We need a small tracked robot that cleans and inspects ventilation ducts. The customers are small duct-cleaning firms: two people and a van, who service their own kit with hand tools. Reckon on 60 a year. It drives in through a hatch 200 mm wide and 160 mm high, with the tool level and the air hose unplugged, and then works up to 30 m in, round a bend. The smallest ducts are 300 mm square. Without tool and cables keep it under 220 mm long, and under 5.5 kg with everything fitted.

Most ducts are 0.7 mm galvanised steel, dusty and sometimes damp, with slopes up to 30° and 10 mm steps at the joints. A few runs are plastic or aluminium, close to level. It should do 0.9 m/s running light and turn on the spot where there's room. The control case outside is a separate job and gives you 24 V, 60 W at most. The crew must see ahead and behind in the dark, and the rear camera has to come off for wiping without opening the robot. When it gets stuck they haul it back by its cable, with up to 250 N.

It cleans with air at 6.9 bar through a whip, and the crew swap that for other tools of up to 0.5 kg, centred 50 mm ahead of the connection. They set the tool's angle between runs, anywhere from level to 30° up. Air supply and tool heads have 1/4 NPT threads. The tool carrier needs three 25.4 mm seats, one for the air tool and two for clip-in side lamps. We have sheet metal, welding, lathes, mills, grinding, gear cutting, laser cutting and printers in house, and regular suppliers for castings, mouldings, extrusions, boards, plating and anodising.

The designer's answer:

## What 30 m of duct asks of the tracks

Robot 5 kg plus tool 0.5 kg weighs 54 N. I estimate cable and air hose at 7.3 kg; at a friction of 0.35 they drag 25 N, or 43 N round a right-angle bend. Belts and seals take about 7 N. With a drive radius of 45.5 mm and two tracks:

- level, round a bend: 43 + 7 = 50 N, 1.14 N m a wheel
- 30° slope: 27 + 25 + 7 = 59 N, 1.34 N m a wheel; if the cable also lies round a bend, 27 + 43 + 7 = 77 N, 1.75 N m; each metre of cable and hose on the slope itself adds 2.4 × (0.5 + 0.3 − 0.35) = 1.1 N
- turn on the spot, friction 1, all load at the belts' ends: 2.0 N m a wheel, briefly

Grip is the harder limit. On 30° the tracks must pull 52 N with 47 N pressing them down, a friction of 1.1. Another 45 N of normal force brings that to 0.57, or beyond a bend to (27 + 43) / 92 = 0.76.

For the structure I take 300 N on a front wheel and 200 N on a rear roller (a drop off a step), 250 N on the cable and 100 N on the rear camera.

## Main choices

| Choice | Rejected | Taken |
|---|---|---|
| Track shape | Small rollers at both ends: a 39 mm end meets a 10 mm step at 61°. Large wheels at both ends: about 0.5 kg more, which uses up the mass limit | 102 mm front, 39 mm rear; meets the step at 37° going forward, but still at 61° in reverse |
| Motors | End to end on the axle: 2 × 77.5 = 155 mm, with 80 mm between the side plates | Side by side, each geared to its axle |
| Extra grip | Ballast: 45 N is 4.6 kg | Magnets under the tail |
| Tool angle | Motor and gearing: more weight at the nose, for an angle set between runs | Friction hinge, set by hand |

## Two motors in one drum

A drum 83 in diameter and 88 long is the backbone. Two 28 mm gearmotors lie in it, 28.3 apart and 14.1 below the axle, which puts each 20 mm from it. A 17:33 pair of module 0.8 spans that. The motor's 0.75 N m × 1.94 × 0.97 gives 1.4 N m rated at the wheel, and 2.6 N m at the 3.2 A current limit.

Each axle runs in two 6800 bearings, 15 mm apart, in side plate and gear case, so belt and wheel loads bypass the gearhead. With 300 N at the belt's middle, 6 mm outboard of the outer bearing, that bearing carries 300 × 21/15 = 420 N, besides the belt's pull. The gear case reaches into the hollow wheel, which keeps the width at 172.

## Belt, wheel and idler

The belt is a bought 165 L 100 timing belt with a 4 mm rubber cover. The 30-tooth wheel drives it between flanges 27 apart; the rear roller is smooth. Slots in the roller's support set the tension.

The lower run has no support between wheel and roller. At 100 N tension, half the weight at mid-span lifts it 27 × 107 / (4 × 100) = 7 mm, while the magnet base clears the floor by 8 and the roller supports by 5.6. With the magnets' 45 N it is 50 × 107 / (4 × 100) = 13 mm, and the base grounds on an edge: the lower run needs a support, which isn't in the model yet.

## Holding on without lifting the sheet

Four 25 × 8 magnets sit in a steel base. I estimate 45 N on 0.7 mm sheet, to be measured. They lie far aft, where they hold the tail down and leave the front light enough to skid round.

## Keeping the nose light

The tool hangs ahead of the front axle, so the lance is a tube of 21 bore and only 62 long, while the tail's bumper and magnet base are steel. I estimate the centre of mass 29 mm behind the axle with the whip and the lance level, but only 12 behind and 54 high with the full tool. Off steel the tail then lifts at 12/54 = 0.22 g. The controller therefore ramps at 0.05 g and holds 0.3 m/s unless it is set to the whip.

The full tool puts 0.5 × 9.81 × 0.15 = 0.74 N m on the hinge, and the lance adds a little. Two screws pinch the holder on its pin for about 5 N m. Shoulders stop it at 10° down and 35° up.

## Tail, cables and hose

The tail holds the control board under a gasketed lid. The tether carries power, commands and two video pairs in a steel conduit; an aramid braid takes the pull into a plug that one set screw locks in the tail. Its power cores drop 1.05 Ω × 2.3 A = 2.4 V. Motor, lamp and front camera leads pass a window into the drum. The rear camera has a snap-in plug on the deck. The air hose joins a swivelling elbow behind the lance and arches back over the robot.

The supply can't take current back on descents, so a 27 Ω resistor, bolted to the tail, burns 27 W at 27 V.

## Materials and processes at 60 a year

No mould or die pays at this number, so nearly everything is cut from bar, block or sheet.

| Pieces | Material | Process and what it asks |
|---|---|---|
| Drum, side plates, gear cases | aluminium 6061-T6 | turned, milled; bay open at both ends |
| Wheels, hubs, belt flanges, discs | aluminium 6061-T6 | turned, then milled or drilled |
| Gears, pinions | 42CrMo4, 30 HRC | turned, hobbed, broached; no heat treatment afterwards |
| Axles, roller pins, pivot pin | stainless 303 | turned, fits ground |
| Rollers, tether sleeve; roller supports | stainless 303 | turned; milled |
| Roller flanges | acetal | turned |
| Tail, strap, camera clip, rear camera case and cap, hinge base, tool holder | aluminium 6061-T6 | milled |
| Lamp face; camera barrel | aluminium 6061-T6 | turned and milled; turned |
| Tail cap, magnet base | mild steel S235 | milled, painted |
| Deck cover, magnet cover | stainless 304 | laser cut |
| Lance, its cap and nose, whip head | aluminium 6061-T6 | turned |
| Windows; gaskets | polycarbonate; foam | laser cut |
| Control board | FR4 | four layers, soldered |

Bought: gearmotors, belts, bearings, seals, magnets, cameras, lamps, connectors, conduit, air fittings and fasteners.

## Assembly and service

Hinge base and tail go on the drum, then the board into its empty bay, then the lamp face. Each drive is built on its side plate and slides in as a unit. Tether, magnet base and lid follow, then holder, rollers, wheels, belts, lance and rear camera.

A belt comes off after the wheel disc, the outer belt flange and the roller flange: eight screws a side, with the two of the roller's support slackened. The rear camera comes off with a thumb screw, a push and its snap-in plug.

## Check against the brief

| Target | Verdict |
|---|---|
| Hatch 200 × 160 | met: 172 × 137, lance level |
| 300 mm duct | met by the robot: whip head 198 high at 30°; the air hose's arch is to be tested |
| Length 220 | met: 199 |
| Mass 5.5 kg | 5.0 kg budgeted, but up to 5.5 with the full tool, before side lamps: not shown; to be weighed, and lightened if that stands |
| 30 m, round a bend | torque met, 1.14 of 1.4 N m; grip off steel to be tested, but 43 / 54 = 0.8 is more than dusty rubber can be trusted with: cable and hose must get lighter |
| 30° on steel | straight run: 1.34 of 1.4 N m, a thin margin that lasts for 2 m of slope; up to 4 m, also beyond a bend: at most 1.85 of the 1.9 N m that is there for 30 s, with winding and gearhead to be tested; longer ones: missed; the drag is estimated, so no margin here is sure, and a stronger gearmotor and a lighter cable and hose are needed; grip to be tested |
| 10 mm step | missed on steel until the belt's free run is supported; then to be tested, also in reverse because of the small rear end |
| 0.9 m/s light | about 0.92 by calculation; to be tested |
| Turn on the spot | 2.0 of 2.6 N m peak; to be tested |
| 24 V, 60 W | met: motors held to 2.05 A, 2.3 A in all, 24 × 2.3 = 55 W; rated torque only up to about 0.38 m/s |
| Tool 0.5 kg | on steel, to be tested; off steel only within 2° of level, and slowly; 10 mm steps down there: to be tested, as it tips at 12.5° where step, 2° slope and braking ask 5.4 + 2 + 2.9 = 10.3°, but at a crawl the nose first drops further; weight must be moved aft if it tips in that test |
| Tool angle | met: 10° down to 35° up |
| 6.9 bar, 1/4 NPT, three 25.4 seats | threads, seats and strength met: hoop stress 0.69 × 11 / 1.7 = 4.5 MPa at the lance's thread; but hose and coupler leave 6.1 bar at the whip: if the buyer wants 6.9 there, the supply must give about 7.8, as the loss grows with the flow |
| View both ways, camera removable | rear view and removal met; the whip's strands hang in the front view when the air is off, and must be shortened or held clear |
| Haul at 250 N | sleeve's shoulder at 16 MPa; crimps and set screw to be tested |
| Dust and damp | seals and gaskets fitted; to be tested |
| 60 a year | no moulds or dies needed; machine hours to be worked out |
| Own service, hand tools | met: belts and drives come off with hex keys, the rear camera by hand; a torn tether is swapped whole |

Other weak spots: the belt bends round a pitch diameter of only 28.6 mm, less than a 10-tooth L pulley's 30.3, so it needs a larger roller or the maker's approval, not asked yet, and its life needs a test. There is no holding brake; shorted motors only slow a roll-back. Either a brake goes in, or the buyer agrees that the crew hold the cable; that question is open.

## Long slopes and heavy tools

For the slopes, the controller allows each motor 2.4 A for 30 s: 1.4 × (2.4 − 0.15) / (1.8 − 0.15) = 1.9 N m. On the estimated drag that is just enough for 4 m beyond a bend if the tracks grip, as these ask 1.75 + 4 × 1.1 × 0.0455 / 2 = 1.85 N m and take 20 s at about 0.2 m/s; a limit of 5 s would end the climb after 1 m. Winding and gearhead need a test at that load.

The lance's length is set by 10 mm steps off steel with the full tool. At 122 long it would leave the centre of mass only 5.5 behind the axle, and the robot would tip at 5.8°, while the step alone pitches it 5.4°. At 62 it brings tool, coupler, nose and cap, 0.56 kg, back by 60 and saves 26 g of tube: 5.5 + (0.56 × 60 + 0.026 × 90) / 5.4 = 12 mm. The robot then tips at 12.5°, where step, 2° slope and 0.05 g ask 10.3° once both its ends stand. At a crawl the nose first drops about 25°, as the edge passes under the centre of mass 12 mm behind the axle (12 × sin 25° + 51 × (1 − cos 25°) = 10 mm), so the step needs a test at that pace too, and so do the whip's strands, which lash nearer the lamps than on a long lance.

design.py (build123d, millimetres) builds the pieces and their assembly, and ends with product, the parts list, where each made piece names the folder of its shop programs. Its other words: bodies: what moves as one, the first standing still; joins: how the copies of a body hold; joints: a tree, each at 0 in the pose drawn; holds_by: the pair that keeps a setting, or hand, or load; stops: copies that meet at the end of a range; couples: gears, screws, belts and cables; rolls: how it runs on the floor; cables: drawn only; order: each copy with the way it comes from, and how far; show: about six seconds of the product at work; along: threaded on before the wire is fixed; yearly: how many are made in a year; spec: the ratings, loads, sizes and flows of such a product; drives: what moves each axis; tools: tool points with their payload. Part 1 of 4:

FILE: design.py
"""Tracked duct cleaning robot with air whip and rear camera. It faces -x; its left side is -y."""
import math

from build123d import *


# ---------------------------------------------------------------- screws, fits and seals
# Screws go in with medium threadlocker, which also seals those that are tapped through a wall; pipe threads, barbs and the lance's cap go in with thread sealant.
PITCH = {2.5: 0.45, 3: 0.5, 4: 0.7}
CLEAR = {2.5: 2.9, 3: 3.4, 4: 4.5}
CAP_HEAD = {2.5: 4.5, 3: 5.5, 4: 7}
COUNTERBORE = {2.5: 5.2, 3: 6, 4: 7.6}
HEX_KEY = {2.5: 2, 3: 2.5, 4: 3}
SUNK_HEAD = 2.24  # ISO 10642 head, in screw diameters
BUTTON_HEAD = {2.5: (4.7, 1.4), 3: (5.7, 1.65)}
NPT_QUARTER, NPT_QUARTER_PITCH = 13.5, 1.411  # 1/4-18 NPT, parallel at its size in mid engagement
NPT_EIGHTH, NPT_EIGHTH_PITCH = 10.3, 0.941  # 1/8-27 NPT, parallel
SLIP, PILOT = 0.05, 0.03  # come off a spigot or shaft: a free fit; a fit that centres
PRESS, SEAT_PRESS = 0.03, 0.02  # on a ground shaft, s6; off the reamed seat of a dowel pin
BEARING_FIT = 0.01  # tight on the ring that turns, m5 or M7; free on the ring that stands, H7
END_FLOAT, CUT_PLAY = 0.2, 0.3  # along a pair of bearings; round a laser-cut piece
LEAD_IN = 0.4
DIMPLE_D, CONE_TIP_D, CONE_SCREW_L = 3.6, 0.4, 8  # the 90 degree seat of an ISO 4027 M4 set screw
PLATE_RING, CASE_RING, WINDOW_RING, SLEEVE_RING = (72, 1.5), (66, 1), (28, 1.5), (9.5, 1.5)  # O-rings: bore and cord
GLAND = {1: (1.5, 0.75), 1.5: (2, 1.15)}  # width and depth of the groove for a cord, which is squeezed by a quarter
GASKET_T, GASKET_SEAT = 2, 1.4  # closed-cell foam, squeezed 30% when the metal faces meet
BONDED_SEAL = (4, 7, 1)  # under the M4 heads whose holes lead inside

# ---------------------------------------------------------------- track: ISO 5296 belt 165 L 100 with a rubber cover
BELT_PITCH, BELT_TEETH, BELT_W = 9.525, 44, 25.4
BELT_TOOTH_H, BELT_TOOTH_ROOT, BELT_TOOTH_TIP = 1.9, 4.65, 3.25
BELT_CORD, BELT_BACK, BELT_COVER = 0.38, 1.7, 4  # from the land to the cords, to the carcass's back; the red cover
WHEEL_TEETH = 30
WHEEL_PITCH_R = WHEEL_TEETH * BELT_PITCH / (2 * math.pi)
WHEEL_R = WHEEL_PITCH_R - BELT_CORD
ROLLER_R = 12
ROLLER_PITCH_R = ROLLER_R + BELT_TOOTH_H + BELT_CORD
AXLE_Z = WHEEL_R + BELT_BACK + BELT_COVER
ROLLER_Z = ROLLER_R + BELT_TOOTH_H + BELT_BACK + BELT_COVER
ROLLER_X = 106.8
TRACK_Y = 65  # middle of each belt

# ---------------------------------------------------------------- drum, about the axle
DRUM_R, DRUM_HALF = 41.5, 44
SPIGOT_R, SPIGOT_H = 37.5, 4
MODULE, PINION_TEETH, GEAR_TEETH, BACKLASH = 0.8, 17, 33, 0.06
MOTOR_OFFSET = MODULE * (PINION_TEETH + GEAR_TEETH) / 2
MOTOR_ANGLE = -45
MOTOR_AT = (MOTOR_OFFSET * math.cos(math.radians(MOTOR_ANGLE)), MOTOR_OFFSET * math.sin(math.radians(MOTOR_ANGLE)))
BAY_MOTOR_R, BAY_HALF_W, BAY_TOP, BAY_CORNER, BAY_RIDGE = 15, 22, 21, 7, 3
CASE_SCREW_R, CASE_SCREW_ANGLE, CASE_SCREW_THREAD = 29.5, 30, 9
DOWEL_D, DOWEL_L, DOWEL_R, DOWEL_DEPTH, DOWEL_HOLE = 3, 16, 26, 5, 3.1
TOP_SEAT, FRONT_SEAT, REAR_SEAT, SEAT_PLAY = 30.7, -32.5, 35, 0.2
WINDOW_W, WINDOW_H, WINDOW_Z, TAIL_WINDOW_DROP = 24, 10, 0, 2.5  # cable way into the tail
LAMP_WAY_D, CAMERA_WAY_D = 8, 10  # the leads' plugs pass through
FACE_GASKET_W, FACE_GASKET_LOW, FACE_GASKET_TOP, FACE_GASKET_R = 62, -12, 14.5, 6

# ---------------------------------------------------------------- drive, along the axle from the side plate's inner face
PLATE_Y = DRUM_HALF - SPIGOT_H
PLATE_T, PLATE_RIM = 6.5, 1
PLATE_RELIEF = 0.3  # the rim stands clear of the drum's end, so that the plate bears on one face only, under its screws
PLATE_RECESS, PLATE_COLLAR_T = 3, 1.2  # a collar pilots the gear case over 2.3, and so lines up the axle's two bearings
ORING_GROOVE_W, ORING_GROOVE_DEPTH = GLAND[PLATE_RING[1]]
AXLE_BEARING = (10, 12.9, 19, 5)  # 6800: bore, inner ring, outside, width
BEARING_SHOULDER_D = 16
SEAL_OD, SEAL_W = 18, 4
MOTOR_D, GEARHEAD_L, CAN_L, ENCODER_L = 28, 27, 42, 8.5
MOTOR_BOSS_D, MOTOR_BOSS_H, MOTOR_PCD, MOTOR_THREAD = 14, 2, 22, 5
MOTOR_SHAFT_D, MOTOR_SHAFT_L, MOTOR_FLAT, MOTOR_FLAT_L = 6, 21, 2.5, 15
GEAR_W, GEAR_HUB_H, COLLAR_D, COLLAR_H = 8, 1, 12.6, 1
PINION_W, PINION_HUB_D, PINION_HUB_H, PINION_LIFT = 8.6, 11.4, 5.4, 7.2
KEY_B, KEY_L, KEY_IN_SHAFT, KEY_IN_HUB = 3, 8, 1.8, 1.4  # DIN 6885
CASE_R, CASE_H, GEAR_ROOM, PINION_ROOM_H, CASE_SCREW_SEAT = 35, 20, 0.9, 15.5, 14.5
CASE_BEARING_AT = GEAR_HUB_H + GEAR_W + COLLAR_H
AXLE_D, AXLE_END_D = AXLE_BEARING[0] + BEARING_FIT, 8
AXLE_Y = PLATE_Y + PLATE_T - AXLE_BEARING[3]
HUB_Y, DISC_FACE_Y, CROSS_PIN_Y = 67.5, 86, 80.5
CROSS_PIN_D, CROSS_PIN_L, HUB_FLOAT = 3, 30, 0.1  # the pin slides in by hand, and the wheel disc shuts it in

# ---------------------------------------------------------------- wheel
WHEEL_W, FLANGE_FLARE = 27, 0.5  # ISO 5294 asks 26.7 between the flanges for this belt
WHEEL_Y = TRACK_Y - WHEEL_W / 2
WHEEL_HOLLOW_R, WEB_T, DISC_SEAT_R, FLANGE_SEAT_R, FLANGE_SEAT_H = 37, 5, 32, 38.2, 1.5
GROOVE_DEPTH, GROOVE_W, GROOVE_FLANK, GROOVE_TIP = 2.67, 3.05, 20, 1.2  # grooves of an ISO 5294 L pulley
GROOVE_CORNER = 1.6  # the floor's corners, which the belt's teeth don't reach
FLANGE_R, INNER_FLANGE_T, OUTER_FLANGE_T = 47.6, 3.2, 3
RIM_SCREW_R, RIM_SCREW_ANGLE, RIM_SCREW_SEAT, RIM_SCREW_THREAD = 41, 51, 1.5, 7.5
DISC_R, DISC_FACE_R, DISC_HOLE_R, DISC_MOUTH_R, DISC_MOUTH_H = 39.6, 34.6, 15.4, 18.6, 2.3
HUB_SPIGOT_D, HUB_FLANGE_R, HUB_FLANGE_T, HUB_BOSS_R, HUB_H = 12, 15, 3, 9.5, 17
HUB_SCREW_R, HUB_SCREW_ANGLE, HUB_SCALLOP_R, HUB_RECESS_D, HUB_RECESS_H = 11.3, 60, 3.8, 11.5, 1

# ---------------------------------------------------------------- rear roller, along its pin from the tail's side
SUPPORT_R, SUPPORT_H, SUPPORT_BLEND, EAR_R, EAR_T, EAR_REACH = 14, 11.5, 3, 5.6, 7.5, 23.5
EAR_MIDDLE, EAR_SPREAD, EAR_SLOT, EAR_SEAT, EAR_BLEND = 164, 30, 3, 3.5, 4  # the slots tension the belt
PIN_D, PIN_END_D, PIN_COLLAR_D, PIN_COLLAR_H, PIN_SEAT_L, PIN_THREAD = 8, 6, 10.2, 1, 11, 6.5
SUPPORT_THREAD = 7.6
TAIL_LUG_L, TAIL_LUG_T, TAIL_LUG_H, TAIL_LUG_R, TAIL_LUG_PLAY = 12, 7, 11, 3.5, 0.3  # behind the lower ears, so that both screws go into the tail
ROLLER_INNER_BEARING, ROLLER_OUTER_BEARING = (8, 10.6, 16, 5), (6, 8.2, 13, 5)  # 688 and 686
ROLLER_L, ROLLER_BORE_D, ROLLER_SPAN = 31.5, 11.5, 21.5
ROLLER_FLANGE_R, ROLLER_FLANGE_T, ROLLER_FLANGE_HOLE, ROLLER_FLANGE_ROOM = 16.4, 2.5, 6, 9.5
ROLLER_SCREW_R, ROLLER_SCREW_ANGLE, ROLLER_THREAD = 9.6, 10, 6.5

# ---------------------------------------------------------------- lamp face, from the middle of its back
FACE_R, FACE_HALF, FACE_EDGE, FACE_Z = 20, 37.5, 3, 4.5
LAMP_Y, LAMP_Z, LAMP_BORE, LAMP_FLOOR = 23.5, 2.7, 20.5, 4
LAMP_D, LAMP_H, WINDOW_T = 20, 7.5, 1.5
FACE_SCREW_Y, FACE_SCREW_Z, FACE_SCREW_SEAT, FACE_SCREW_THREAD = 30.5, 16.5, 8, 7
CAMERA_Z, BARREL_D, BARREL_L, BARREL_LIP, BARREL_EYE, BARREL_SCREW_X = -5.5, 18, 21, 1.2, 12, -9.5
CAMERA_D, CAMERA_L, CAMERA_BORE = 14, 17, 14.1

# ---------------------------------------------------------------- tail, from the lower front edge
TAIL_Z, TAIL_L, TAIL_HALF, TAIL_H, TAIL_EDGE = 19.5, 77, 34, 40, 2
DECK_END, TAIL_REAR_H = 67, 28
BULKHEAD_T, BULKHEAD_H, BULKHEAD_HALF = 7, 52, 28
BAY_START, BAY_END, BAY_HALF, BAY_FLOOR, BAY_R, DECK_GASKET_HALF = 9, 63, 23, 6, 5.5, 25
TAIL_UPPER_SCREW, TAIL_LOWER_SCREW, TAIL_SCREW_SEAT = (22, 46.5), (15, 14), 2.8  # y and z
KEY_PLUG_D, KEY_PLUG_L = 8.5, 8
COVER_END, COVER_HALF, COVER_T, COVER_R = 65, 31, 3, 3.5
COVER_SCREW, COVER_THREAD, LED_AT, LED_D = (55, 27), 6.5, (13, 5), 3
# A sealed M8 snap-in connector on the deck takes the rear camera's lead. The socket's flat lies in a D hole, which aims the plug's outlet, and a nut under the cover draws it onto its seal.
DECK_SOCKET_AT, DECK_SOCKET_TURN, DECK_SOCKET_FLANGE, DECK_SOCKET_NUT = (16.5, 15.5), -15, (13, 2.5), (12, 2)
DECK_SOCKET_D, DECK_SOCKET_PITCH, DECK_SOCKET_L, DECK_SOCKET_FLAT, DECK_SOCKET_PLAY = 10, 0.75, 7, 4.4, 0.1
LEAD_PLUG_NOSE, LEAD_PLUG_BEAD, LEAD_PLUG_SUNK, LEAD_PLUG_D, LEAD_PLUG_H, LEAD_PLUG_EXIT = (5.3, 6.5), 0.35, 4.5, 8.6, 21.5, (10, 17.5)
TIE_STRAP, TIE_HEAD = (2.5, 1), (5, 4.7, 3.6)
STRAP_X, STRAP_W, STRAP_H, STRAP_ARCH_HALF, STRAP_ARCH_H, STRAP_SCREW_Y, STRAP_SCREW_SEAT = 29.5, 16, 16, 21, 8, 27, 12.5
TAIL_CAP_T, TAIL_CAP_H, TAIL_CAP_LOW, TAIL_CAP_LAND, TAIL_CAP_SCREW, TAIL_CAP_SEAT, TAIL_CAP_THREAD = 11, 27.5, 15.5, 1, (27, 7.5), 6, 7
BELLY_START, BELLY_CORNER = 7, 4
# The base clears the floor by 8. A ramp leads under it, and its heel lies inside the belts' outline, so that it grounds neither on a slope nor on a ledge.
BELLY_T, BELLY_RAMP_L, BELLY_RAMP_H, BELLY_HEEL = 11.5, 20, 6.5, 8
BELLY_SCREW_X, BELLY_SCREW_Y, BELLY_SCREW_SEAT, BELLY_THREAD = (20, 62), 29.7, 5, 8
# Four N45 magnets, like poles on the diagonals, pull about 45 N on 0.7 duct sheet. That lifts the sheet by less than 1, and the pull grows by only 11 N a millimetre, so the gap stays open.
# They lie aft, where they hold the tail down and leave the front light enough to skid round.
MAGNET_D, MAGNET_H, MAGNET_PLAY, MAGNET_SUNK, MAGNET_X, MAGNET_COVER_T = 25, 8, 0.1, 8.6, 53.5, 0.5
TETHER_D, TETHER_BORE, TETHER_CABLE_D, TETHER_RIB, TETHER_Z = 10, 6.5, 6, 2.7, 18.5
# The tether's plug and its socket lie in one reamed bore, which runs on from the rear wall through a boss in the bay.
BOSS_START, BOSS_HALF, BOSS_TOP, BOSS_R, BOSS_PLAY = 46, 8.5, 31, 2, 0.5
SLEEVE_X, SLEEVE_D, SLEEVE_L, SLEEVE_SOCKET_L, SLEEVE_RING_AT, SLEEVE_SCREW_X = 54, 12, 34, 9.5, 10.5, 72.5
SLEEVE_SPOT_D, SLEEVE_SPOT_Z = 6, 31  # a spot face in the slope, under the camera's clip, starts the set screw's hole square
SLEEVE_COLLAR_D, SLEEVE_COLLAR_AT, SLEEVE_ROOM_D, SLEEVE_KEY_W, SLEEVE_KEY_L, SLEEVE_FILL_D, SLEEVE_FILL_AT = 14, 14, 8, 2, 3, 3, 7
WIRING_L, ANCHOR_D, ANCHOR_L, CORES_D, FERRULE_BORE = 13.5, 7.9, 6, 4.4, 4.6  # the cores are fanned out and soldered between the insert and the anchor
TETHER_PLUG_D, TETHER_PLUG_L, TETHER_PLUG_SEAT, TETHER_PLUG_FLAT, TETHER_CUP, TETHER_CUP_R = 9, 6, 3.5, 3.8, (1.5, 3.5), 2.6
TETHER_SOCKET_GAP, TETHER_SOCKET_PLAY, TETHER_SOCKET_FLANGE, TETHER_SOCKET_FLAT, SOCKET_SCREW_X, SOCKET_SCREW_L = 0.5, 0.15, (13, 1.5), 5.4, 49.5, 6
# The brake resistor, a TO-220, lies across the boss on thermal paste and sheds its heat into the tail.
RESISTOR_AT, RESISTOR_THREAD, RESISTOR_W, RESISTOR_TAB, RESISTOR_BODY, RESISTOR_HOLE, RESISTOR_LEGS = (57.5, -5), 5.5, 10, (6.5, 1.3), (9, 4.5), (3.6, 2.8), (5, 4)
TETHER_WAY = [(49, -3, -0.5), (67, -16, -4), (84, -38, -10), (110, -68, -18), (132, -102, -26), (157, -147, -31), (164, -162, -32)]
BOARD_L, BOARD_W, BOARD_T, BOARD_R, BOARD_HOLES, BOARD_HOLE_D, BOARD_LIFT = 53, 45, 1.6, 5, (44, 36), 3.2, 3
POST_R = 3.3  # the board lies on four posts in the bay's corners
BOARD_X = (BAY_START + BAY_END) / 2
BOARD_NOTCH = (BOSS_START - BOSS_PLAY - BOARD_X, BOSS_HALF + BOSS_PLAY)
# sockets on the board: ways, x, y, turn
SOCKETS = {"left motor": (6, -9.5, -18, 0), "right motor": (6, -9.5, 18, 180), "left lamp": (2, -22.5, -9.5, 90),
           "right lamp": (2, -22.5, 9.5, 90), "front camera": (3, -22.5, 0, 90), "rear camera": (3, 6.5, 18.5, 0), "status": (2, 4.3, -19, 0),
           "tether": (4, 13.2, -15.8, 270), "brake": (2, 14.7, 18.6, 180)}
# JST PH and ZH, and Molex Nano-Fit in one row and in two: pitch, width, height, height with the plug, length beyond the end pins
SIGNAL_SOCKET, STATUS_SOCKET, POWER_SOCKET, TETHER_HEADER = (2, 4.5, 6, 8, 3.9), (1.5, 3.5, 4.5, 5.6, 3), (2.5, 5, 8.7, 15, 3.9), (2.5, 8.8, 8.7, 15, 3.9)
# Sockets of one series and number of ways have one pin order, so that no lead fits where it would do harm.
SOCKET_SERIES = {"left motor": POWER_SOCKET, "right motor": POWER_SOCKET, "brake": POWER_SOCKET, "status": STATUS_SOCKET, "tether": TETHER_HEADER}

# ---------------------------------------------------------------- rear camera
CLIP_X, CLIP_W, CLIP_HALF, CLIP_LOW, CLIP_TOP, CLIP_ARCH_HALF, CLIP_ARCH_TOP = 75.25, 12.5, 28.5, -2, 14.5, 19, 5.1
CLIP_JAW_T, CLIP_JAW_TOP, CLIP_EYE_D, CLIP_EYE_Z = 2, 16.5, 4, 6
CLIP_FOOT_START, CLIP_FOOT_END, CLIP_FOOT_HALF, CLIP_FOOT_T, CLIP_SCREW = 57, 66, 23, 5, (61, 17.5)
CLIP_ARCH_R, CLIP_CORNER, CLIP_BLEND, CLIP_PLAY, CLIP_EYE_DEPTH = 4, 3, 1.7, 0.15, 5
REAR_CASE_X, REAR_CASE_LIFT, REAR_CASE_SIDE, REAR_CASE_L, REAR_CASE_EDGE, REAR_CASE_CHAMFER = 40, 9, 25.4, 70, 2.5, 0.8
REAR_ROOM_W, REAR_ROOM_LOW, REAR_ROOM_TOP, REAR_ROOM_R, REAR_ROOM_L, REAR_ROOM_EDGE, REAR_CASE_WAY = 21, -6, 11.2, 3.2, 18, 0.3, 10
# The camera snaps in: its two studs slide forward to the ends of the clip's slots, where a sprung ball clicks into it.
# A thumb screw, which stays in the clip's right side, then runs into a hole in the case and bolts it against a knock or a pull.
STUD_X, STUD_Y, STUD_D, STUD_L, STUD_HEAD, STUD_THREAD, STUD_TAPPED, STUD_PLAY = 74, 7.5, 4, 4, (7, 3), 5, 6, 0.2
PLUNGER_X, PLUNGER_L, PLUNGER_BALL, PLUNGER_OUT, DETENT_D, KEY_HOLE_D = 78, 9, 2.5, 0.5, 2, 3
LOCK_Z, LOCK_L, LOCK_HOLE_D, LOCK_HOLE_DEPTH, LOCK_HEAD, LOCK_COLLAR, LOCK_KNURLS = 11.5, 20, 3.2, 5, (12, 2.5), (6, 5), 34  # DIN 464 M3
REAR_HEAD_D, REAR_HEAD_L, REAR_HEAD_BORE, REAR_HEAD_SUNK, LED_RING = 22, 28, 22.1, 1, (12, 20, 3)  # a sealed camera head with a ring of LEDs round its lens
REAR_CAP_T, REAR_CAP_W, REAR_CAP_LOW, REAR_CAP_TOP, REAR_CAP_PLUG_L, REAR_CAP_SCREW_X = 6, 32, -4.7, 14.2, 9.5, 4
DSUB_Z, DSUB_POSTS, DSUB_FLANGE, DSUB_SHELL, DSUB_BACK, DSUB_CUP = 7.7, 25, (30.8, 12.5, 0.8), (16.4, 8, 5.8), (19.3, 10.7, 4.5), (1.4, 3.5)  # D-sub 9
REAR_LEAD_D, REAR_LEAD_Z, LEAD_HOLE_D, LEAD_BUSH_D, LEAD_BUSH_L, LEAD_BUSH_OUT, REAR_CAP_THREAD = 4, -1.2, 5, 5.3, 20, 1, 4.8
LEAD_BEND_R, LEAD_SLANT = 12.5, 35  # the lead loops over the strap in one bend, and passes the cap aslant, between its two screws
LEAD_SPOT_D, LEAD_HOLE_L = 6.2, 16.6  # a spot face in the back of the cap's plug starts the lead's hole square
DSUB_ROOM_FLOOR, DSUB_WINDOW_W, DSUB_WINDOW_H, DSUB_ROOM_R = 1.2, 15, 6.6, 2.2  # the solder cups and their wires pass the window

# ---------------------------------------------------------------- tilt hinge and holder, about the pivot: x back along the lance, z up
TILT, TILT_LOW, TILT_HIGH = 22.5, -10, 35  # degrees above level; any steeper, the side barrels meet the drum
PIVOT_X, PIVOT_H, PIVOT_END_D = -7.5, 14.5, 6  # from the middle of the base's underside
# The pin slides in from the right, past the drum's rim, up to the shoulder of its small end; its slot turns its two cross holes to those in the base's lugs.
PIVOT_D, PIVOT_PLAY, PIVOT_END_L, PIVOT_END_PLAY, PIVOT_SLOT, PIVOT_CENTRE_D = 8, 0.02, 1.2, 0.1, (1, 1), 1.6
# An ISO 8752 spring pin through each lug holds it without play: each shears at 25 N m, and carries 2.5.
SPRING_PIN_D, SPRING_PIN_L, SPRING_PIN_WALL, SPRING_PIN_SLOT, SPRING_PIN_PROUD, SPRING_PIN_DEPTH = 3, 16, 0.6, 0.36, 0.5, 15.8
BASE_L, BASE_W, BASE_T, BASE_CORNER, BASE_EDGE, BASE_SCREWS = 48, 62.4, 3, 3, 0.5, (38, 50)
BASE_THREAD = 6
BASE_LUG_Y, BASE_LUG_W, BASE_LUG_FRONT, BASE_LUG_REAR, BASE_LUG_CROWN, BASE_LUG_EDGE, LUG_PLAY = 11.5, 10, 8.3, 9.5, 12, 3, 0.25
HOLDER_T, HOLDER_LUG_HALF, HOLDER_LUG_LOW, HOLDER_LUG_EDGE, HOLDER_CEILING, HOLDER_EDGE = 14, 26, -10, 6, 7.5, 0.6
SEAT_D, SEAT_LEAD_IN, LANCE_Z, SIDE_SEAT_Y, SIDE_SEAT_Z, SIDE_BARREL_R, SIDE_BARREL_L = 25.4, 0.6, 22, 30.5, 24, 15.7, 29
SEAT_SCREW_X, SEAT_THREADS, SEAT_SCREW_L = -2, (4, 3, 3), 4
HOLDER_WAIST = 3.2  # round inside corner
# Two screws pinch the holder on its greased pin with about 5 N m, and a hand tilts it against that: at a friction of 0.1, 1.4 kN a screw and 50 MPa on the pin at most.
# A key reaches them from behind with the lance level.
PINCH_Y, PINCH_Z, PINCH_SEAT, PINCH_SLIT = 21.5, -6.8, 3.5, 1.5

# ---------------------------------------------------------------- air tool, along the lance toward its tip
LANCE_BACK, LANCE_L, LANCE_COLLAR_D, LANCE_COLLAR_L, LANCE_RECESS_D, LANCE_RECESS_H = 10, 62, 26.4, 5, 20, 2
COLLAR_HOLE_D, COLLAR_HOLE_DEPTH, COLLAR_HOLE_ANGLE = 2, 1.6, 245  # for a pin spanner
# The lance is a short, thin tube, to keep weight off the robot's nose; its collar is a screwed cap.
LANCE_BORE, LANCE_FOOT_L, LANCE_CAP_THREAD, LANCE_CAP_L, LANCE_CAP_RELIEF = 21, 16, (22, 1), 10, (20.4, 2)
INLET_L, INLET_PORT_AT, INLET_PORT_L, INLET_PORT_D, INLET_BORE, INLET_DROOP, HOSE_D, HOSE_SEAT = 44, 25, 32, 19, 8.5, 5, 12, 23
PIPE_THREAD_L, LANCE_THREAD_L, PIPE_CORE_D = 11, 13, 11.55
NOSE_D, NOSE_L, NOSE_AF, NOSE_FLAT_L, NOSE_BORE, NOSE_RELIEF = 17.5, 23, 15, 16, 6, (11.4, 2.5)
SMALL_THREAD_L, NOSE_THREAD_L, SMALL_CORE_D, COUPLER_L, PLUG_L, BUSH_L = 7, 8.5, 9, 27.5, 9.5, 6.5
TOOL_KG, TOOL_AHEAD = 0.5, 50  # the heaviest tool, and its centre of mass ahead of the coupler's mouth
HEAD_D, HEAD_L, HEAD_FRONT_EDGE, HEAD_REAR_EDGE, HEAD_RECESS_D = 31.4, 25, 3.5, 4.5, 19
HEAD_THREAD_L, HEAD_CHAMBER_L, BARB_SEAT, STRAND_R, BARB_AF, BARB_HEX_H = 10.5, 13.5, 17.5, 4, 4.5, 2  # a nut driver reaches the barbs in the recess
STRAND_D, STRAND_BORE = 4, 2.5
STRAND_WAYS = [  # as the three strands hang at rest, from the head's face
    [(2, 0, 11), (-4, -3, 24), (-16, -7, 35), (-32, -10, 44), (-50, -12, 48), (-66, -14, 47), (-85, -16, 39), (-104, -17, 27), (-122, -18, 12), (-128, -18, -2), (-122, -16, -13), (-105, -12, -20), (-85, -6, -22)],
    [(-5, -4, 12), (-13, -3, 24), (-24, 0, 36), (-42, 2, 45), (-63, 4, 53), (-87, 5, 53), (-108, 5, 48), (-128, 4, 39), (-142, 2, 26), (-145, 0, 11), (-137, -3, 0), (-122, -6, -4), (-106, -9, -4)],
    [(-5, 5, 15), (-16, 9, 30), (-32, 15, 46), (-49, 21, 63), (-64, 25, 72), (-78, 26, 73), (-92, 25, 66), (-109, 22, 53), (-123, 18, 37), (-132, 14, 18), (-139, 10, -1), (-141, 8, -13), (-142, 6, -22)]]

UP = (Align.CENTER, Align.CENTER, Align.MIN)
DOWN = (Align.CENTER, Align.CENTER, Align.MAX)


# ================================================================ shared features
def polar(radius, degrees):
    return radius * math.cos(math.radians(degrees)), radius * math.sin(math.radians(degrees))


def ring_of(radius, count, start):
    return [polar(radius, start + 360 * k / count) for k in range(count)]


def broken(corners):
    """The outline through corners (r, z); a third figure chamfers that corner."""
    points = []
    for k, (r, z, *edge) in enumerate(corners):
        for other in (corners[k - 1], corners[(k + 1) % len(corners)]) if edge else ():
            share = edge[0] / math.hypot(other[0] - r, other[1] - z)
            points.append((r + (other[0] - r) * share, z + (other[1] - z) * share))
        points += [] if edge else [(r, z)]
    return points


def half_section(corners):
    return Face(Wire.make_polygon([(r, 0, z) for r, z in broken(corners)]))


def rounded_outline(corners, plane=Plane.XY):
    """A face through corners (u, v); a third figure rounds that corner."""
    face = Face(Wire.make_polygon([corner[:2] for corner in corners]))
    for u, v, *radius in corners:
        if radius:
            face = face.fillet_2d(radius[0], [face.vertices().sort_by_distance((u, v, 0))[0]])
    return plane * face


def across(half):
    """Corners (u, v), and their mirror images across the u axis."""
    return half + [(u, -v, *rest) for u, v, *rest in half[::-1]]


def facing(way, points):
    """Places on a face that looks along way."""
    return [Plane(point, z_dir=way).location for point in points]


def drilled(d, depth):
    Cylinder(d / 2, depth, align=DOWN, mode=Mode.SUBTRACT)


def core_depth(m, depth):
    return depth + 2.5 * PITCH[m]


def tapped(m, depth):
    """A blind thread, with the tap drill's hole beyond it."""
    drilled(m, depth)
    drilled(m - PITCH[m], core_depth(m, depth))


def counterbored(m, depth, sink):
    drilled(CLEAR[m], depth)
    drilled(COUNTERBORE[m], sink)


def countersunk(m, depth):
    drilled(CLEAR[m], depth)
    Cone(0, SUNK_HEAD * m / 2, SUNK_HEAD * m / 2, align=DOWN, mode=Mode.SUBTRACT)


def led_in(d, depth, edge=LEAD_IN):
    """A reamed or bored hole with a chamfered mouth."""
    drilled(d, depth)
    Cone(d / 2, d / 2 + edge, edge, align=DOWN, mode=Mode.SUBTRACT)


def dimple(d):
    Cone(0, d / 2, d / 2, align=DOWN, mode=Mode.SUBTRACT)


def gland(ring):
    """The groove for an O-ring in a flat face."""
    (width, depth), r = GLAND[ring[1]], sum(ring) / 2
    add(Solid.revolve(half_section([(r - width / 2, -depth), (r + width / 2, -depth), (r + width / 2, 0), (r - width / 2, 0)]), 360, Axis.Z), mode=Mode.SUBTRACT)


def gear_outline(teeth):
    """Involute teeth of 20 degrees, the first on +x."""
    pitch_r, pressure = MODULE * teeth / 2, math.radians(20)
    base_r, root_r, tip_r = pitch_r * math.cos(pressure), pitch_r - 1.25 * MODULE, pitch_r + MODULE
    involute = lambda angle: math.tan(angle) - angle
    half = lambda r: math.degrees((math.pi * MODULE / 2 - BACKLASH) / (2 * pitch_r) + involute(pressure) - involute(math.acos(min(base_r / r, 1))))
    start = max(base_r, root_r)
    radii = [start + (tip_r - start) * k / 4 for k in range(5)]
    edges = []
    for k in range(teeth):
        at = lambda r, way, tooth=k: Vector(polar(r, 360 * tooth / teeth + way * half(r)))
        edges += [Edge.make_spline([at(r, way) for r in radii]) for way in (-1, 1)]
        edges += [Edge.make_line(at(root_r, way), at(start, way)) for way in (-1, 1) if start > root_r]
        edges += [Edge.make_three_point_arc(at(tip_r, -1), at(tip_r, 0), at(tip_r, 1)),
                  Edge.make_three_point_arc(at(root_r, 1), polar(root_r, 360 * (k + 0.5) / teeth), at(root_r, -1, k + 1))]
    return Face(Wire(edges))


# ================================================================ drum and drives
CASE_SCREWS = ring_of(CASE_SCREW_R, 3, CASE_SCREW_ANGLE)
MOTOR_SCREWS = [(MOTOR_AT[0] + x, MOTOR_AT[1] + y) for x, y in ring_of(MOTOR_PCD / 2, 4, 0)]
BASE_SCREW_PLACES = [(sx * BASE_SCREWS[0] / 2, sy * BASE_SCREWS[1] / 2) for sx in (-1, 1) for sy in (-1, 1)]
TAIL_SCREWS = [(side * y, z) for y, z in (TAIL_UPPER_SCREW, TAIL_LOWER_SCREW) for side in (-1, 1)]
DRUM_PROFILE = [(0, -PLATE_Y), (SPIGOT_R, -PLATE_Y), (SPIGOT_R, -DRUM_HALF, 0.6), (DRUM_R, -DRUM_HALF, LEAD_IN),
                (DRUM_R, DRUM_HALF, LEAD_IN), (SPIGOT_R, DRUM_HALF, 0.6), (SPIGOT_R, PLATE_Y), (0, PLATE_Y)]


def motor_bay():
    """Room for two motors side by side, with the cable way above them."""
    with BuildSketch() as bay:
        with Locations((0, (BAY_TOP + MOTOR_AT[1]) / 2)):
            Rectangle(2 * BAY_HALF_W, BAY_TOP - MOTOR_AT[1])
        fillet(bay.vertices().group_by(Axis.Y)[-1], BAY_CORNER)
        with Locations(MOTOR_AT, (-MOTOR_AT[0], MOTOR_AT[1])):
            Circle(BAY_MOTOR_R)
        fillet([bay.vertices().sort_by_distance(near)[0] for near in ((BAY_HALF_W, 0, 0), (-BAY_HALF_W, 0, 0), (0, MOTOR_AT[1], 0))], BAY_RIDGE)
    return bay.sketch


def base_plate(play=0.0):
    with BuildSketch() as plate:
        RectangleRounded(BASE_L + 2 * play, BASE_W + 2 * play, BASE_CORNER + play)
    return plate.sketch


def top_seat():
    """For the hinge base."""
    return Pos(Z=TOP_SEAT) * base_plate(SEAT_PLAY)


def front_seat():
    """For the lamp face, open above."""
    with BuildSketch(Plane.YZ.offset(FRONT_SEAT)) as seat:
        with Locations((0, FACE_Z - FACE_R - SEAT_PLAY)):
            RectangleRounded(2 * (FACE_HALF + SEAT_PLAY), 2 * FACE_R + 6, FACE_EDGE + SEAT_PLAY, align=(Align.CENTER, Align.MIN))
    return seat.sketch


def face_gasket_outline(play=0.0):
    with BuildSketch() as outline:
        with Locations((0, (FACE_GASKET_LOW + FACE_GASKET_TOP) / 2)):
            RectangleRounded(FACE_GASKET_W - 2 * play, FACE_GASKET_TOP - FACE_GASKET_LOW - 2 * play, FACE_GASKET_R - play)
    return outline.sketch


def rear_seat():
    """For the tail, open above and below."""
    with BuildSketch(Plane.YZ.offset(REAR_SEAT)) as seat:
        Rectangle(2 * (TAIL_HALF + SEAT_PLAY), 1.5 * DRUM_R)
    return seat.sketch


def cable_window(height):
    with BuildSketch() as window:
        with Locations((0, height)):
            SlotOverall(WINDOW_W, WINDOW_H)
    return window.sketch


def make_drum():
    with BuildPart() as drum:
        revolve(Rot(X=90) * half_section(DRUM_PROFILE), Axis.Y)
        extrude(Plane.XZ * motor_bay(), amount=DRUM_HALF, both=True, mode=Mode.SUBTRACT)
        extrude(top_seat(), amount=DRUM_R, mode=Mode.SUBTRACT)
        extrude(front_seat(), amount=-DRUM_R, mode=Mode.SUBTRACT)
        extrude(Plane.YZ.offset(FRONT_SEAT) * face_gasket_outline(), amount=GASKET_SEAT, mode=Mode.SUBTRACT)
        extrude(rear_seat(), amount=DRUM_R, mode=Mode.SUBTRACT)
        extrude(Plane.YZ * cable_window(WINDOW_Z), amount=REAR_SEAT, mode=Mode.SUBTRACT)
        for side in (-1, 1):
            with Locations(facing((0, side, 0), [(x, side * PLATE_Y, z) for x, z in CASE_SCREWS])):
                tapped(4, CASE_SCREW_THREAD)
            with Locations(facing((0, side, 0), [(0, side * PLATE_Y, DOWEL_R)])):
                drilled(DOWEL_HOLE, DOWEL_DEPTH + 0.5)
        with Locations([(x, y, TOP_SEAT) for x, y in BASE_SCREW_PLACES]):
            tapped(3, BASE_THREAD)
        with Locations(facing((-1, 0, 0), [(FRONT_SEAT, side * FACE_SCREW_Y, FACE_Z + FACE_SCREW_Z) for side in (-1, 1)])):
            tapped(2.5, FACE_SCREW_THREAD)
        with Locations(facing((-1, 0, 0), [(FRONT_SEAT, side * LAMP_Y, FACE_Z + LAMP_Z) for side in (-1, 1)])):
            drilled(LAMP_WAY_D, -FRONT_SEAT)
        with Locations(facing((-1, 0, 0), [(FRONT_SEAT, 0, FACE_Z + CAMERA_Z)])):
            drilled(CAMERA_WAY_D, -FRONT_SEAT)
        with Locations(facing((1, 0, 0), [(REAR_SEAT, y, TAIL_Z + z - AXLE_Z) for y, z in TAIL_SCREWS])):
            drilled(4, REAR_SEAT - BAY_HALF_W + 2)
    return drum.part


def make_face_gasket():
    with BuildPart() as gasket:
        with BuildSketch():
            add(face_gasket_outline(CUT_PLAY))
            with Locations([(side * LAMP_Y, FACE_Z + LAMP_Z) for side in (-1, 1)]):
                Circle(LAMP_WAY_D / 2, mode=Mode.SUBTRACT)
            with Locations((0, FACE_Z + CAMERA_Z)):
                Circle(CAMERA_WAY_D / 2, mode=Mode.SUBTRACT)
        extrude(amount=GASKET_T)
    return gasket.part


AXLE_SEAT_R = (AXLE_BEARING[2] + BEARING_FIT) / 2
ORING_GROOVE_AT = (SPIGOT_H - ORING_GROOVE_W) / 2 + 0.2
PLATE_PROFILE = [(BEARING_SHOULDER_D / 2, 0), (SPIGOT_R - SLIP / 2, 0, LEAD_IN), (SPIGOT_R - SLIP / 2, SPIGOT_H + PLATE_RELIEF), (DRUM_R, SPIGOT_H + PLATE_RELIEF),
                 (DRUM_R, PLATE_T + PLATE_RIM, 0.6), (CASE_R + PLATE_COLLAR_T, PLATE_T + PLATE_RIM), (CASE_R + PLATE_COLLAR_T, PLATE_T + PLATE_RECESS, 0.3), (CASE_R, PLATE_T + PLATE_RECESS, 0.3),
                 (CASE_R, PLATE_T), (AXLE_SEAT_R, PLATE_T, 0.3), (AXLE_SEAT_R, PLATE_T - AXLE_BEARING[3]), (BEARING_SHOULDER_D / 2, PLATE_T - AXLE_BEARING[3])]


def make_side_plate():
    with BuildPart() as plate:
        revolve(half_section(PLATE_PROFILE), Axis.Z)
        with BuildSketch(Plane.XY.offset(ORING_GROOVE_AT)):
            Circle(SPIGOT_R)
            Circle(SPIGOT_R - ORING_GROOVE_DEPTH, mode=Mode.SUBTRACT)
        extrude(amount=ORING_GROOVE_W, mode=Mode.SUBTRACT)
        with Locations((0, 0, PLATE_T)):
            gland(CASE_RING)
            with Locations(MOTOR_AT):
                drilled(MOTOR_BOSS_D + 0.1, PLATE_T)
            with Locations(MOTOR_SCREWS):
                countersunk(3, PLATE_T)
            with Locations(CASE_SCREWS):
                drilled(CLEAR[4], PLATE_T)
            with Locations((0, DOWEL_R)):
                drilled(DOWEL_D - SEAT_PRESS, PLATE_T)
    return plate.part


GEAR_ROOM_R, PINION_ROOM_R = (MODULE * (teeth + 2) / 2 + GEAR_ROOM for teeth in (GEAR_TEETH, PINION_TEETH))
CASE_SHOULDER_AT = CASE_BEARING_AT + AXLE_BEARING[3] + END_FLOAT
CASE_PROFILE = [(GEAR_ROOM_R, 0), (CASE_R - SLIP / 2, 0, LEAD_IN), (CASE_R - SLIP / 2, CASE_H, 1), (SEAL_OD / 2, CASE_H, LEAD_IN), (SEAL_OD / 2, CASE_H - SEAL_W), (BEARING_SHOULDER_D / 2, CASE_H - SEAL_W),
                (BEARING_SHOULDER_D / 2, CASE_SHOULDER_AT), (AXLE_SEAT_R, CASE_SHOULDER_AT), (AXLE_SEAT_R, CASE_BEARING_AT, 0.3), (GEAR_ROOM_R, CASE_BEARING_AT)]


def make_gear_case():
    """Packed with grease."""
    with BuildPart() as case:
        revolve(half_section(CASE_PROFILE), Axis.Z)
        with Locations(MOTOR_AT):
            Cylinder(PINION_ROOM_R, PINION_ROOM_H, align=UP, mode=Mode.SUBTRACT)
        with Locations([(x, y, CASE_H) for x, y in CASE_SCREWS]):
            counterbored(4, CASE_H, CASE_H - CASE_SCREW_SEAT)
        with Locations(facing((0, 0, -1), [(0, DOWEL_R, 0)])):
            drilled(DOWEL_HOLE, DOWEL_DEPTH)
    return case.part


AXLE_COLLAR_AT = AXLE_BEARING[3] + GEAR_HUB_H + GEAR_W
AXLE_KEY_AT = AXLE_BEARING[3] + (GEAR_HUB_H + GEAR_W) / 2
AXLE_PROFILE = [(0, 0), (AXLE_D / 2, 0, LEAD_IN), (AXLE_D / 2, AXLE_COLLAR_AT), (COLLAR_D / 2, AXLE_COLLAR_AT), (COLLAR_D / 2, AXLE_COLLAR_AT + COLLAR_H),
                (AXLE_D / 2, AXLE_COLLAR_AT + COLLAR_H), (AXLE_D / 2, HUB_Y - AXLE_Y, 0.3), ((AXLE_END_D - PILOT) / 2, HUB_Y - AXLE_Y),
                ((AXLE_END_D - PILOT) / 2, DISC_FACE_Y - AXLE_Y, 0.6), (0, DISC_FACE_Y - AXLE_Y)]


def keyway():
    with BuildSketch() as slot:
        with Locations((0, AXLE_KEY_AT)):
            SlotOverall(KEY_L, KEY_B, rotation=90)
    return slot.sketch


def make_axle():
    with BuildPart() as axle:
        revolve(half_section(AXLE_PROFILE), Axis.Z)
        extrude(Plane.YZ.offset(AXLE_D / 2 - KEY_IN_SHAFT) * keyway(), amount=KEY_B, mode=Mode.SUBTRACT)
        with Locations(facing((1, 0, 0), [(AXLE_END_D / 2, 0, CROSS_PIN_Y - AXLE_Y)])):
            led_in(CROSS_PIN_D + PILOT, AXLE_END_D)
    return axle.part


GEAR_TIP_R, PINION_TIP_R = (MODULE * (teeth + 2) / 2 for teeth in (GEAR_TEETH, PINION_TEETH))
GEAR_BORE, PINION_BORE, PINION_FLAT = AXLE_D + 0.01, MOTOR_SHAFT_D + PILOT, MOTOR_FLAT + PILOT / 2  # both slide on by hand
PINION_MOUTH_D = PINION_BORE + 0.6
GEAR_PROFILE = [(GEAR_BORE / 2, 0), (COLLAR_D / 2, 0), (COLLAR_D / 2, GEAR_HUB_H), (GEAR_TIP_R, GEAR_HUB_H), (GEAR_TIP_R, GEAR_HUB_H + GEAR_W), (GEAR_BORE / 2, GEAR_HUB_H + GEAR_W, 0.5)]
PINION_PROFILE = [(MOTOR_FLAT, 0, PINION_MOUTH_D / 2 - MOTOR_FLAT), (PINION_TIP_R, 0), (PINION_TIP_R, PINION_W), (PINION_HUB_D / 2, PINION_W),
                  (PINION_HUB_D / 2, PINION_W + PINION_HUB_H, 0.3), (MOTOR_FLAT, PINION_W + PINION_HUB_H)]
PINION_SCREW_AT = PINION_W + PINION_HUB_H / 2


def make_gear():
    with BuildPart() as gear:
        revolve(half_section(GEAR_PROFILE), Axis.Z)
        extrude(gear_outline(GEAR_TEETH), amount=GEAR_HUB_H + GEAR_W, dir=(0, 0, 1), mode=Mode.INTERSECT)
        Box(AXLE_D / 2 + KEY_IN_HUB, KEY_B, GEAR_HUB_H + GEAR_W, align=(Align.MIN, Align.CENTER, Align.MIN), mode=Mode.SUBTRACT)
    return gear.part


def make_pinion():
    with BuildPart() as pinion:
        revolve(half_section(PINION_PROFILE), Axis.Z)
        extrude(gear_outline(PINION_TEETH), amount=PINION_W + PINION_HUB_H, dir=(0, 0, 1), mode=Mode.INTERSECT)
        with BuildSketch():  # the flat of the D bore carries the torque; the set screw only locates
            Circle(PINION_BORE / 2)
            with Locations((PINION_FLAT, 0)):
                Rectangle(PINION_BORE, PINION_BORE, align=(Align.MIN, Align.CENTER), mode=Mode.SUBTRACT)
        extrude(amount=PINION_W + PINION_HUB_H, mode=Mode.SUBTRACT)
        with Locations(facing((1, 0, 0), [(PINION_HUB_D / 2, 0, PINION_SCREW_AT)])):
            drilled(3, PINION_HUB_D / 2)
    return pinion.part


# ================================================================ wheel
WEB_AT = HUB_Y - WHEEL_Y
RIM_SCREWS = ring_of(RIM_SCREW_R, 4, RIM_SCREW_ANGLE)
HUB_SCREWS = ring_of(HUB_SCREW_R, 3, HUB_SCREW_ANGLE)
WHEEL_PROFILE = [(HUB_SPIGOT_D / 2, WEB_AT), (WHEEL_HOLLOW_R, WEB_AT), (WHEEL_HOLLOW_R, FLANGE_SEAT_H), (FLANGE_SEAT_R, FLANGE_SEAT_H), (FLANGE_SEAT_R, 0, 0.3), (WHEEL_R, 0),
                 (WHEEL_R, WHEEL_W), (DISC_SEAT_R, WHEEL_W, LEAD_IN), (DISC_SEAT_R, WEB_AT + WEB_T), (HUB_SPIGOT_D / 2, WEB_AT + WEB_T, 0.5)]

def belt_groove():
    """One groove of an L pulley, on +x."""
    floor, rise = WHEEL_R - GROOVE_DEPTH, 2 * GROOVE_DEPTH
    half = GROOVE_W / 2
    mouth = half + rise * math.tan(math.radians(GROOVE_FLANK))
    return rounded_outline([(floor + rise, mouth), (floor, half, GROOVE_CORNER), (floor, -half, GROOVE_CORNER), (floor + rise, -mouth)])


def wheel_outline():
    with BuildSketch() as outline:
        Circle(WHEEL_R)
        with PolarLocations(0, WHEEL_TEETH):
            add(belt_groove(), mode=Mode.SUBTRACT)
        fillet(outline.vertices().filter_by(lambda v: math.hypot(v.X, v.Y) > WHEEL_R - 0.01), GROOVE_TIP)
    return outline.sketch


def make_wheel():
    with BuildPart() as wheel:
        revolve(half_section(WHEEL_PROFILE), Axis.Z)
        extrude(wheel_outline(), amount=WHEEL_W, dir=(0, 0, 1), mode=Mode.INTERSECT)
        with Locations(facing((0, 0, -1), [(x, y, 0) for x, y in RIM_SCREWS]) + facing((0, 0, 1), [(x, y, WHEEL_W) for x, y in RIM_SCREWS])):
            tapped(2.5, RIM_SCREW_THREAD)
        with Locations([(x, y, WEB_AT + WEB_T) for x, y in HUB_SCREWS]):
            drilled(3, WEB_T)
    return wheel.part


INNER_FLANGE_PROFILE = [(WHEEL_HOLLOW_R, 0, LEAD_IN), (FLANGE_R, 0, 1.2), (FLANGE_R, INNER_FLANGE_T - FLANGE_FLARE), (WHEEL_R, INNER_FLANGE_T), (FLANGE_SEAT_R - SLIP, INNER_FLANGE_T),
                        (FLANGE_SEAT_R - SLIP, INNER_FLANGE_T + FLANGE_SEAT_H - 0.2, 0.3), (WHEEL_HOLLOW_R, INNER_FLANGE_T + FLANGE_SEAT_H - 0.2)]
OUTER_FLANGE_PROFILE = [(DISC_R + SLIP, 0), (WHEEL_R, 0), (FLANGE_R, FLANGE_FLARE), (FLANGE_R, OUTER_FLANGE_T, 0.8), (DISC_R + SLIP, OUTER_FLANGE_T, 0.3)]
DISC_BOSS_H = WHEEL_W - WEB_AT - WEB_T - 0.5
DISC_T = DISC_FACE_Y - WHEEL_Y - WHEEL_W
DISC_PROFILE = [(DISC_HOLE_R, -DISC_BOSS_H, LEAD_IN), (DISC_SEAT_R - SLIP, -DISC_BOSS_H, LEAD_IN), (DISC_SEAT_R - SLIP, 0), (DISC_R, 0, 0.3), (DISC_R, OUTER_FLANGE_T),
                (DISC_FACE_R, DISC_T), (DISC_MOUTH_R, DISC_T), (DISC_HOLE_R, DISC_T - DISC_MOUTH_H)]


def make_inner_flange():
    with BuildPart() as flange:
        revolve(half_section(INNER_FLANGE_PROFILE), Axis.Z)
        with Locations(facing((0, 0, -1), [(x, y, 0) for x, y in RIM_SCREWS])):
            countersunk(2.5, INNER_FLANGE_T)
    return flange.part


def flange_notches():
    """The rim screws' heads lie in radial notches."""
    with BuildSketch() as notches:
        with PolarLocations((DISC_R + FLANGE_R) / 2, 4, RIM_SCREW_ANGLE):
            Rectangle(FLANGE_R - DISC_R + COUNTERBORE[2.5], COUNTERBORE[2.5])
    return notches.sketch


def flange_slots():
    with BuildSketch() as slots:
        with PolarLocations(DISC_R, 4, RIM_SCREW_ANGLE):
            SlotCenterToCenter(2 * (RIM_SCREW_R - DISC_R), CLEAR[2.5])
    return slots.sketch


def make_outer_flange():
    with BuildPart() as flange:
        revolve(half_section(OUTER_FLANGE_PROFILE), Axis.Z)
        extrude(Pos(Z=RIM_SCREW_SEAT) * flange_notches(), amount=OUTER_FLANGE_T, mode=Mode.SUBTRACT)
        extrude(flange_slots(), amount=OUTER_FLANGE_T, mode=Mode.SUBTRACT)
    return flange.part


def make_wheel_disc():
    with BuildPart() as disc:
        revolve(half_section(DISC_PROFILE), Axis.Z)
        with Locations([(x, y, DISC_T) for x, y in RIM_SCREWS]):  # the rim screws' heads clamp these ledges
            drilled(COUNTERBORE[2.5], DISC_T - RIM_SCREW_SEAT)
    return disc.part


HUB_FLANGE_TOP = WEB_T + HUB_FLANGE_T
HUB_PIN_AT = CROSS_PIN_Y - HUB_Y
HUB_PROFILE = [(AXLE_END_D / 2, 0, LEAD_IN), ((HUB_SPIGOT_D - PILOT) / 2, 0, LEAD_IN), ((HUB_SPIGOT_D - PILOT) / 2, WEB_T), (HUB_FLANGE_R, WEB_T), (HUB_FLANGE_R, HUB_FLANGE_TOP, LEAD_IN),
               (HUB_BOSS_R, HUB_FLANGE_TOP), (HUB_BOSS_R, HUB_H, 1), (HUB_RECESS_D / 2, HUB_H), (HUB_RECESS_D / 2, HUB_H - HUB_RECESS_H), (AXLE_END_D / 2, HUB_H - HUB_RECESS_H)]


def make_hub():
    with BuildPart() as hub:
        revolve(half_section(HUB_PROFILE), Axis.Z)
        with Locations([(x, y, HUB_H) for x, y in HUB_SCREWS]):
            drilled(2 * HUB_SCALLOP_R, HUB_H - HUB_FLANGE_TOP)
            drilled(CLEAR[3], HUB_H)
        with Locations(facing((1, 0, 0), [(HUB_BOSS_R, 0, HUB_PIN_AT)])):
            led_in(CROSS_PIN_D + HUB_FLOAT, 2 * HUB_BOSS_R)
    return hub.part


# ================================================================ rear roller
EARS = [polar(EAR_REACH, side * EAR_SPREAD) for side in (-1, 1)]
SUPPORT_SCREWS = [(ROLLER_X + x, ROLLER_Z + z) for x, z in (polar(EAR_REACH, EAR_MIDDLE + side * EAR_SPREAD) for side in (-1, 1))]


def support_outline():
    with BuildSketch() as outline:
        for side in (-1, 1):
            SlotCenterPoint(polar(EAR_REACH * 0.6, side * EAR_SPREAD), polar(EAR_REACH, side * EAR_SPREAD), 2 * EAR_R + EAR_SLOT / 2)
        fillet(outline.vertices().sort_by_distance((SUPPORT_R, 0, 0))[0], EAR_BLEND)
        Circle(SUPPORT_R)
        fillet(outline.vertices().filter_by(lambda v: abs(math.hypot(v.X, v.Y) - SUPPORT_R) < 0.01 and v.X > -SUPPORT_R / 2), EAR_BLEND)
    return outline.sketch


def ear_slots(width):
    with BuildSketch() as slots:
        with Locations(EARS):
            SlotCenterToCenter(EAR_SLOT, width)
    return slots.sketch


def make_roller_support():
    with BuildPart() as support:
        reach = 2 * EAR_REACH
        revolve(rounded_outline([(0, 0), (reach, 0), (reach, EAR_T), (SUPPORT_R, EAR_T, SUPPORT_BLEND), (SUPPORT_R, SUPPORT_H), (0, SUPPORT_H)], Plane.XZ), Axis.Z)
        chamfer(support.edges().group_by(Axis.Z)[-1], LEAD_IN)
        extrude(support_outline(), amount=SUPPORT_H, dir=(0, 0, 1), mode=Mode.INTERSECT)
        with Locations((0, 0, SUPPORT_H)):
            led_in(PIN_D, SUPPORT_H)
        extrude(ear_slots(CLEAR[4]), amount=EAR_T, mode=Mode.SUBTRACT)
        extrude(Pos(Z=EAR_SEAT) * ear_slots(COUNTERBORE[4]), amount=EAR_T, mode=Mode.SUBTRACT)
    return support.part


BEARING_END = ROLLER_SPAN + ROLLER_OUTER_BEARING[3]
PIN_END = BEARING_END - END_FLOAT  # the screw clamps the small bearing; the large one floats
PIN_PROFILE = [(0, -PIN_COLLAR_H - PIN_SEAT_L), ((PIN_D + PRESS) / 2, -PIN_COLLAR_H - PIN_SEAT_L, 0.6), ((PIN_D + PRESS) / 2, -PIN_COLLAR_H), (PIN_COLLAR_D / 2, -PIN_COLLAR_H),
               (PIN_COLLAR_D / 2, -END_FLOAT), (PIN_D / 2, -END_FLOAT), (PIN_D / 2, ROLLER_SPAN, 0.3), (PIN_END_D / 2, ROLLER_SPAN), (PIN_END_D / 2, PIN_END, 0.3), (0, PIN_END)]
LARGE_SEAT_R, SMALL_SEAT_R = ((bearing[2] - BEARING_FIT) / 2 for bearing in (ROLLER_INNER_BEARING, ROLLER_OUTER_BEARING))
ROLLER_PROFILE = [(LARGE_SEAT_R, 0, 0.3), (ROLLER_R, 0, 0.5), (ROLLER_R, ROLLER_L, 0.3), (SMALL_SEAT_R, ROLLER_L, 0.3), (SMALL_SEAT_R, ROLLER_SPAN),
                  (ROLLER_BORE_D / 2, ROLLER_SPAN), (ROLLER_BORE_D / 2, ROLLER_INNER_BEARING[3]), (LARGE_SEAT_R, ROLLER_INNER_BEARING[3])]
ROLLER_SCREWS = ring_of(ROLLER_SCREW_R, 4, ROLLER_SCREW_ANGLE)
ROLLER_FLANGE_PROFILE = [(ROLLER_FLANGE_ROOM / 2, BEARING_END - ROLLER_L), (SMALL_SEAT_R - SLIP, BEARING_END - ROLLER_L, 0.3), (SMALL_SEAT_R - SLIP, 0), (ROLLER_FLANGE_R, 0, 0.3),
                         (ROLLER_FLANGE_R, ROLLER_FLANGE_T, 0.8), (ROLLER_FLANGE_HOLE / 2, ROLLER_FLANGE_T, LEAD_IN), (ROLLER_FLANGE_HOLE / 2, -1), (ROLLER_FLANGE_ROOM / 2, -1)]


def make_roller_pin():
    with BuildPart() as pin:
        revolve(half_section(PIN_PROFILE), Axis.Z)
        with Locations((0, 0, PIN_END)):
            tapped(3, PIN_THREAD)
    return pin.part


def make_roller():
    with BuildPart() as roller:
        revolve(half_section(ROLLER_PROFILE), Axis.Z)
        with Locations([(x, y, ROLLER_L) for x, y in ROLLER_SCREWS]):
            tapped(2.5, ROLLER_THREAD)
    return roller.part


def make_roller_flange():
    with BuildPart() as flange:
        revolve(half_section(ROLLER_FLANGE_PROFILE), Axis.Z)
        with Locations([(x, y, ROLLER_FLANGE_T) for x, y in ROLLER_SCREWS]):
            countersunk(2.5, ROLLER_FLANGE_T)
    return flange.part


# ================================================================ lamps and front camera
def make_lamp_face():
    with BuildPart() as face:
        with BuildSketch(Plane.XZ):
            Circle(FACE_R)
            Rectangle(FACE_R, 2 * FACE_R, align=(Align.MAX, Align.CENTER), mode=Mode.INTERSECT)
        extrude(amount=FACE_HALF, both=True)
        fillet(face.edges().filter_by(GeomType.CIRCLE), FACE_EDGE)
        with Locations(facing((-1, 0, 0), [(-FACE_R, side * LAMP_Y, LAMP_Z) for side in (-1, 1)])):
            drilled(LAMP_BORE, FACE_R - LAMP_FLOOR)
            drilled(LAMP_WAY_D, FACE_R)
        with Locations(facing((-1, 0, 0), [(-FACE_R, 0, CAMERA_Z)])):
            drilled(BARREL_D, FACE_R)
        with Locations(facing((-1, 0, 0), [(-FACE_R, side * FACE_SCREW_Y, FACE_SCREW_Z) for side in (-1, 1)])):
            counterbored(2.5, FACE_R, FACE_R - FACE_SCREW_SEAT)
        with Locations(facing((0, 0, -1), [(BARREL_SCREW_X, 0, -FACE_R)])):  # the screw that holds the camera's barrel
            drilled(3, FACE_R + CAMERA_Z)
    return face.part
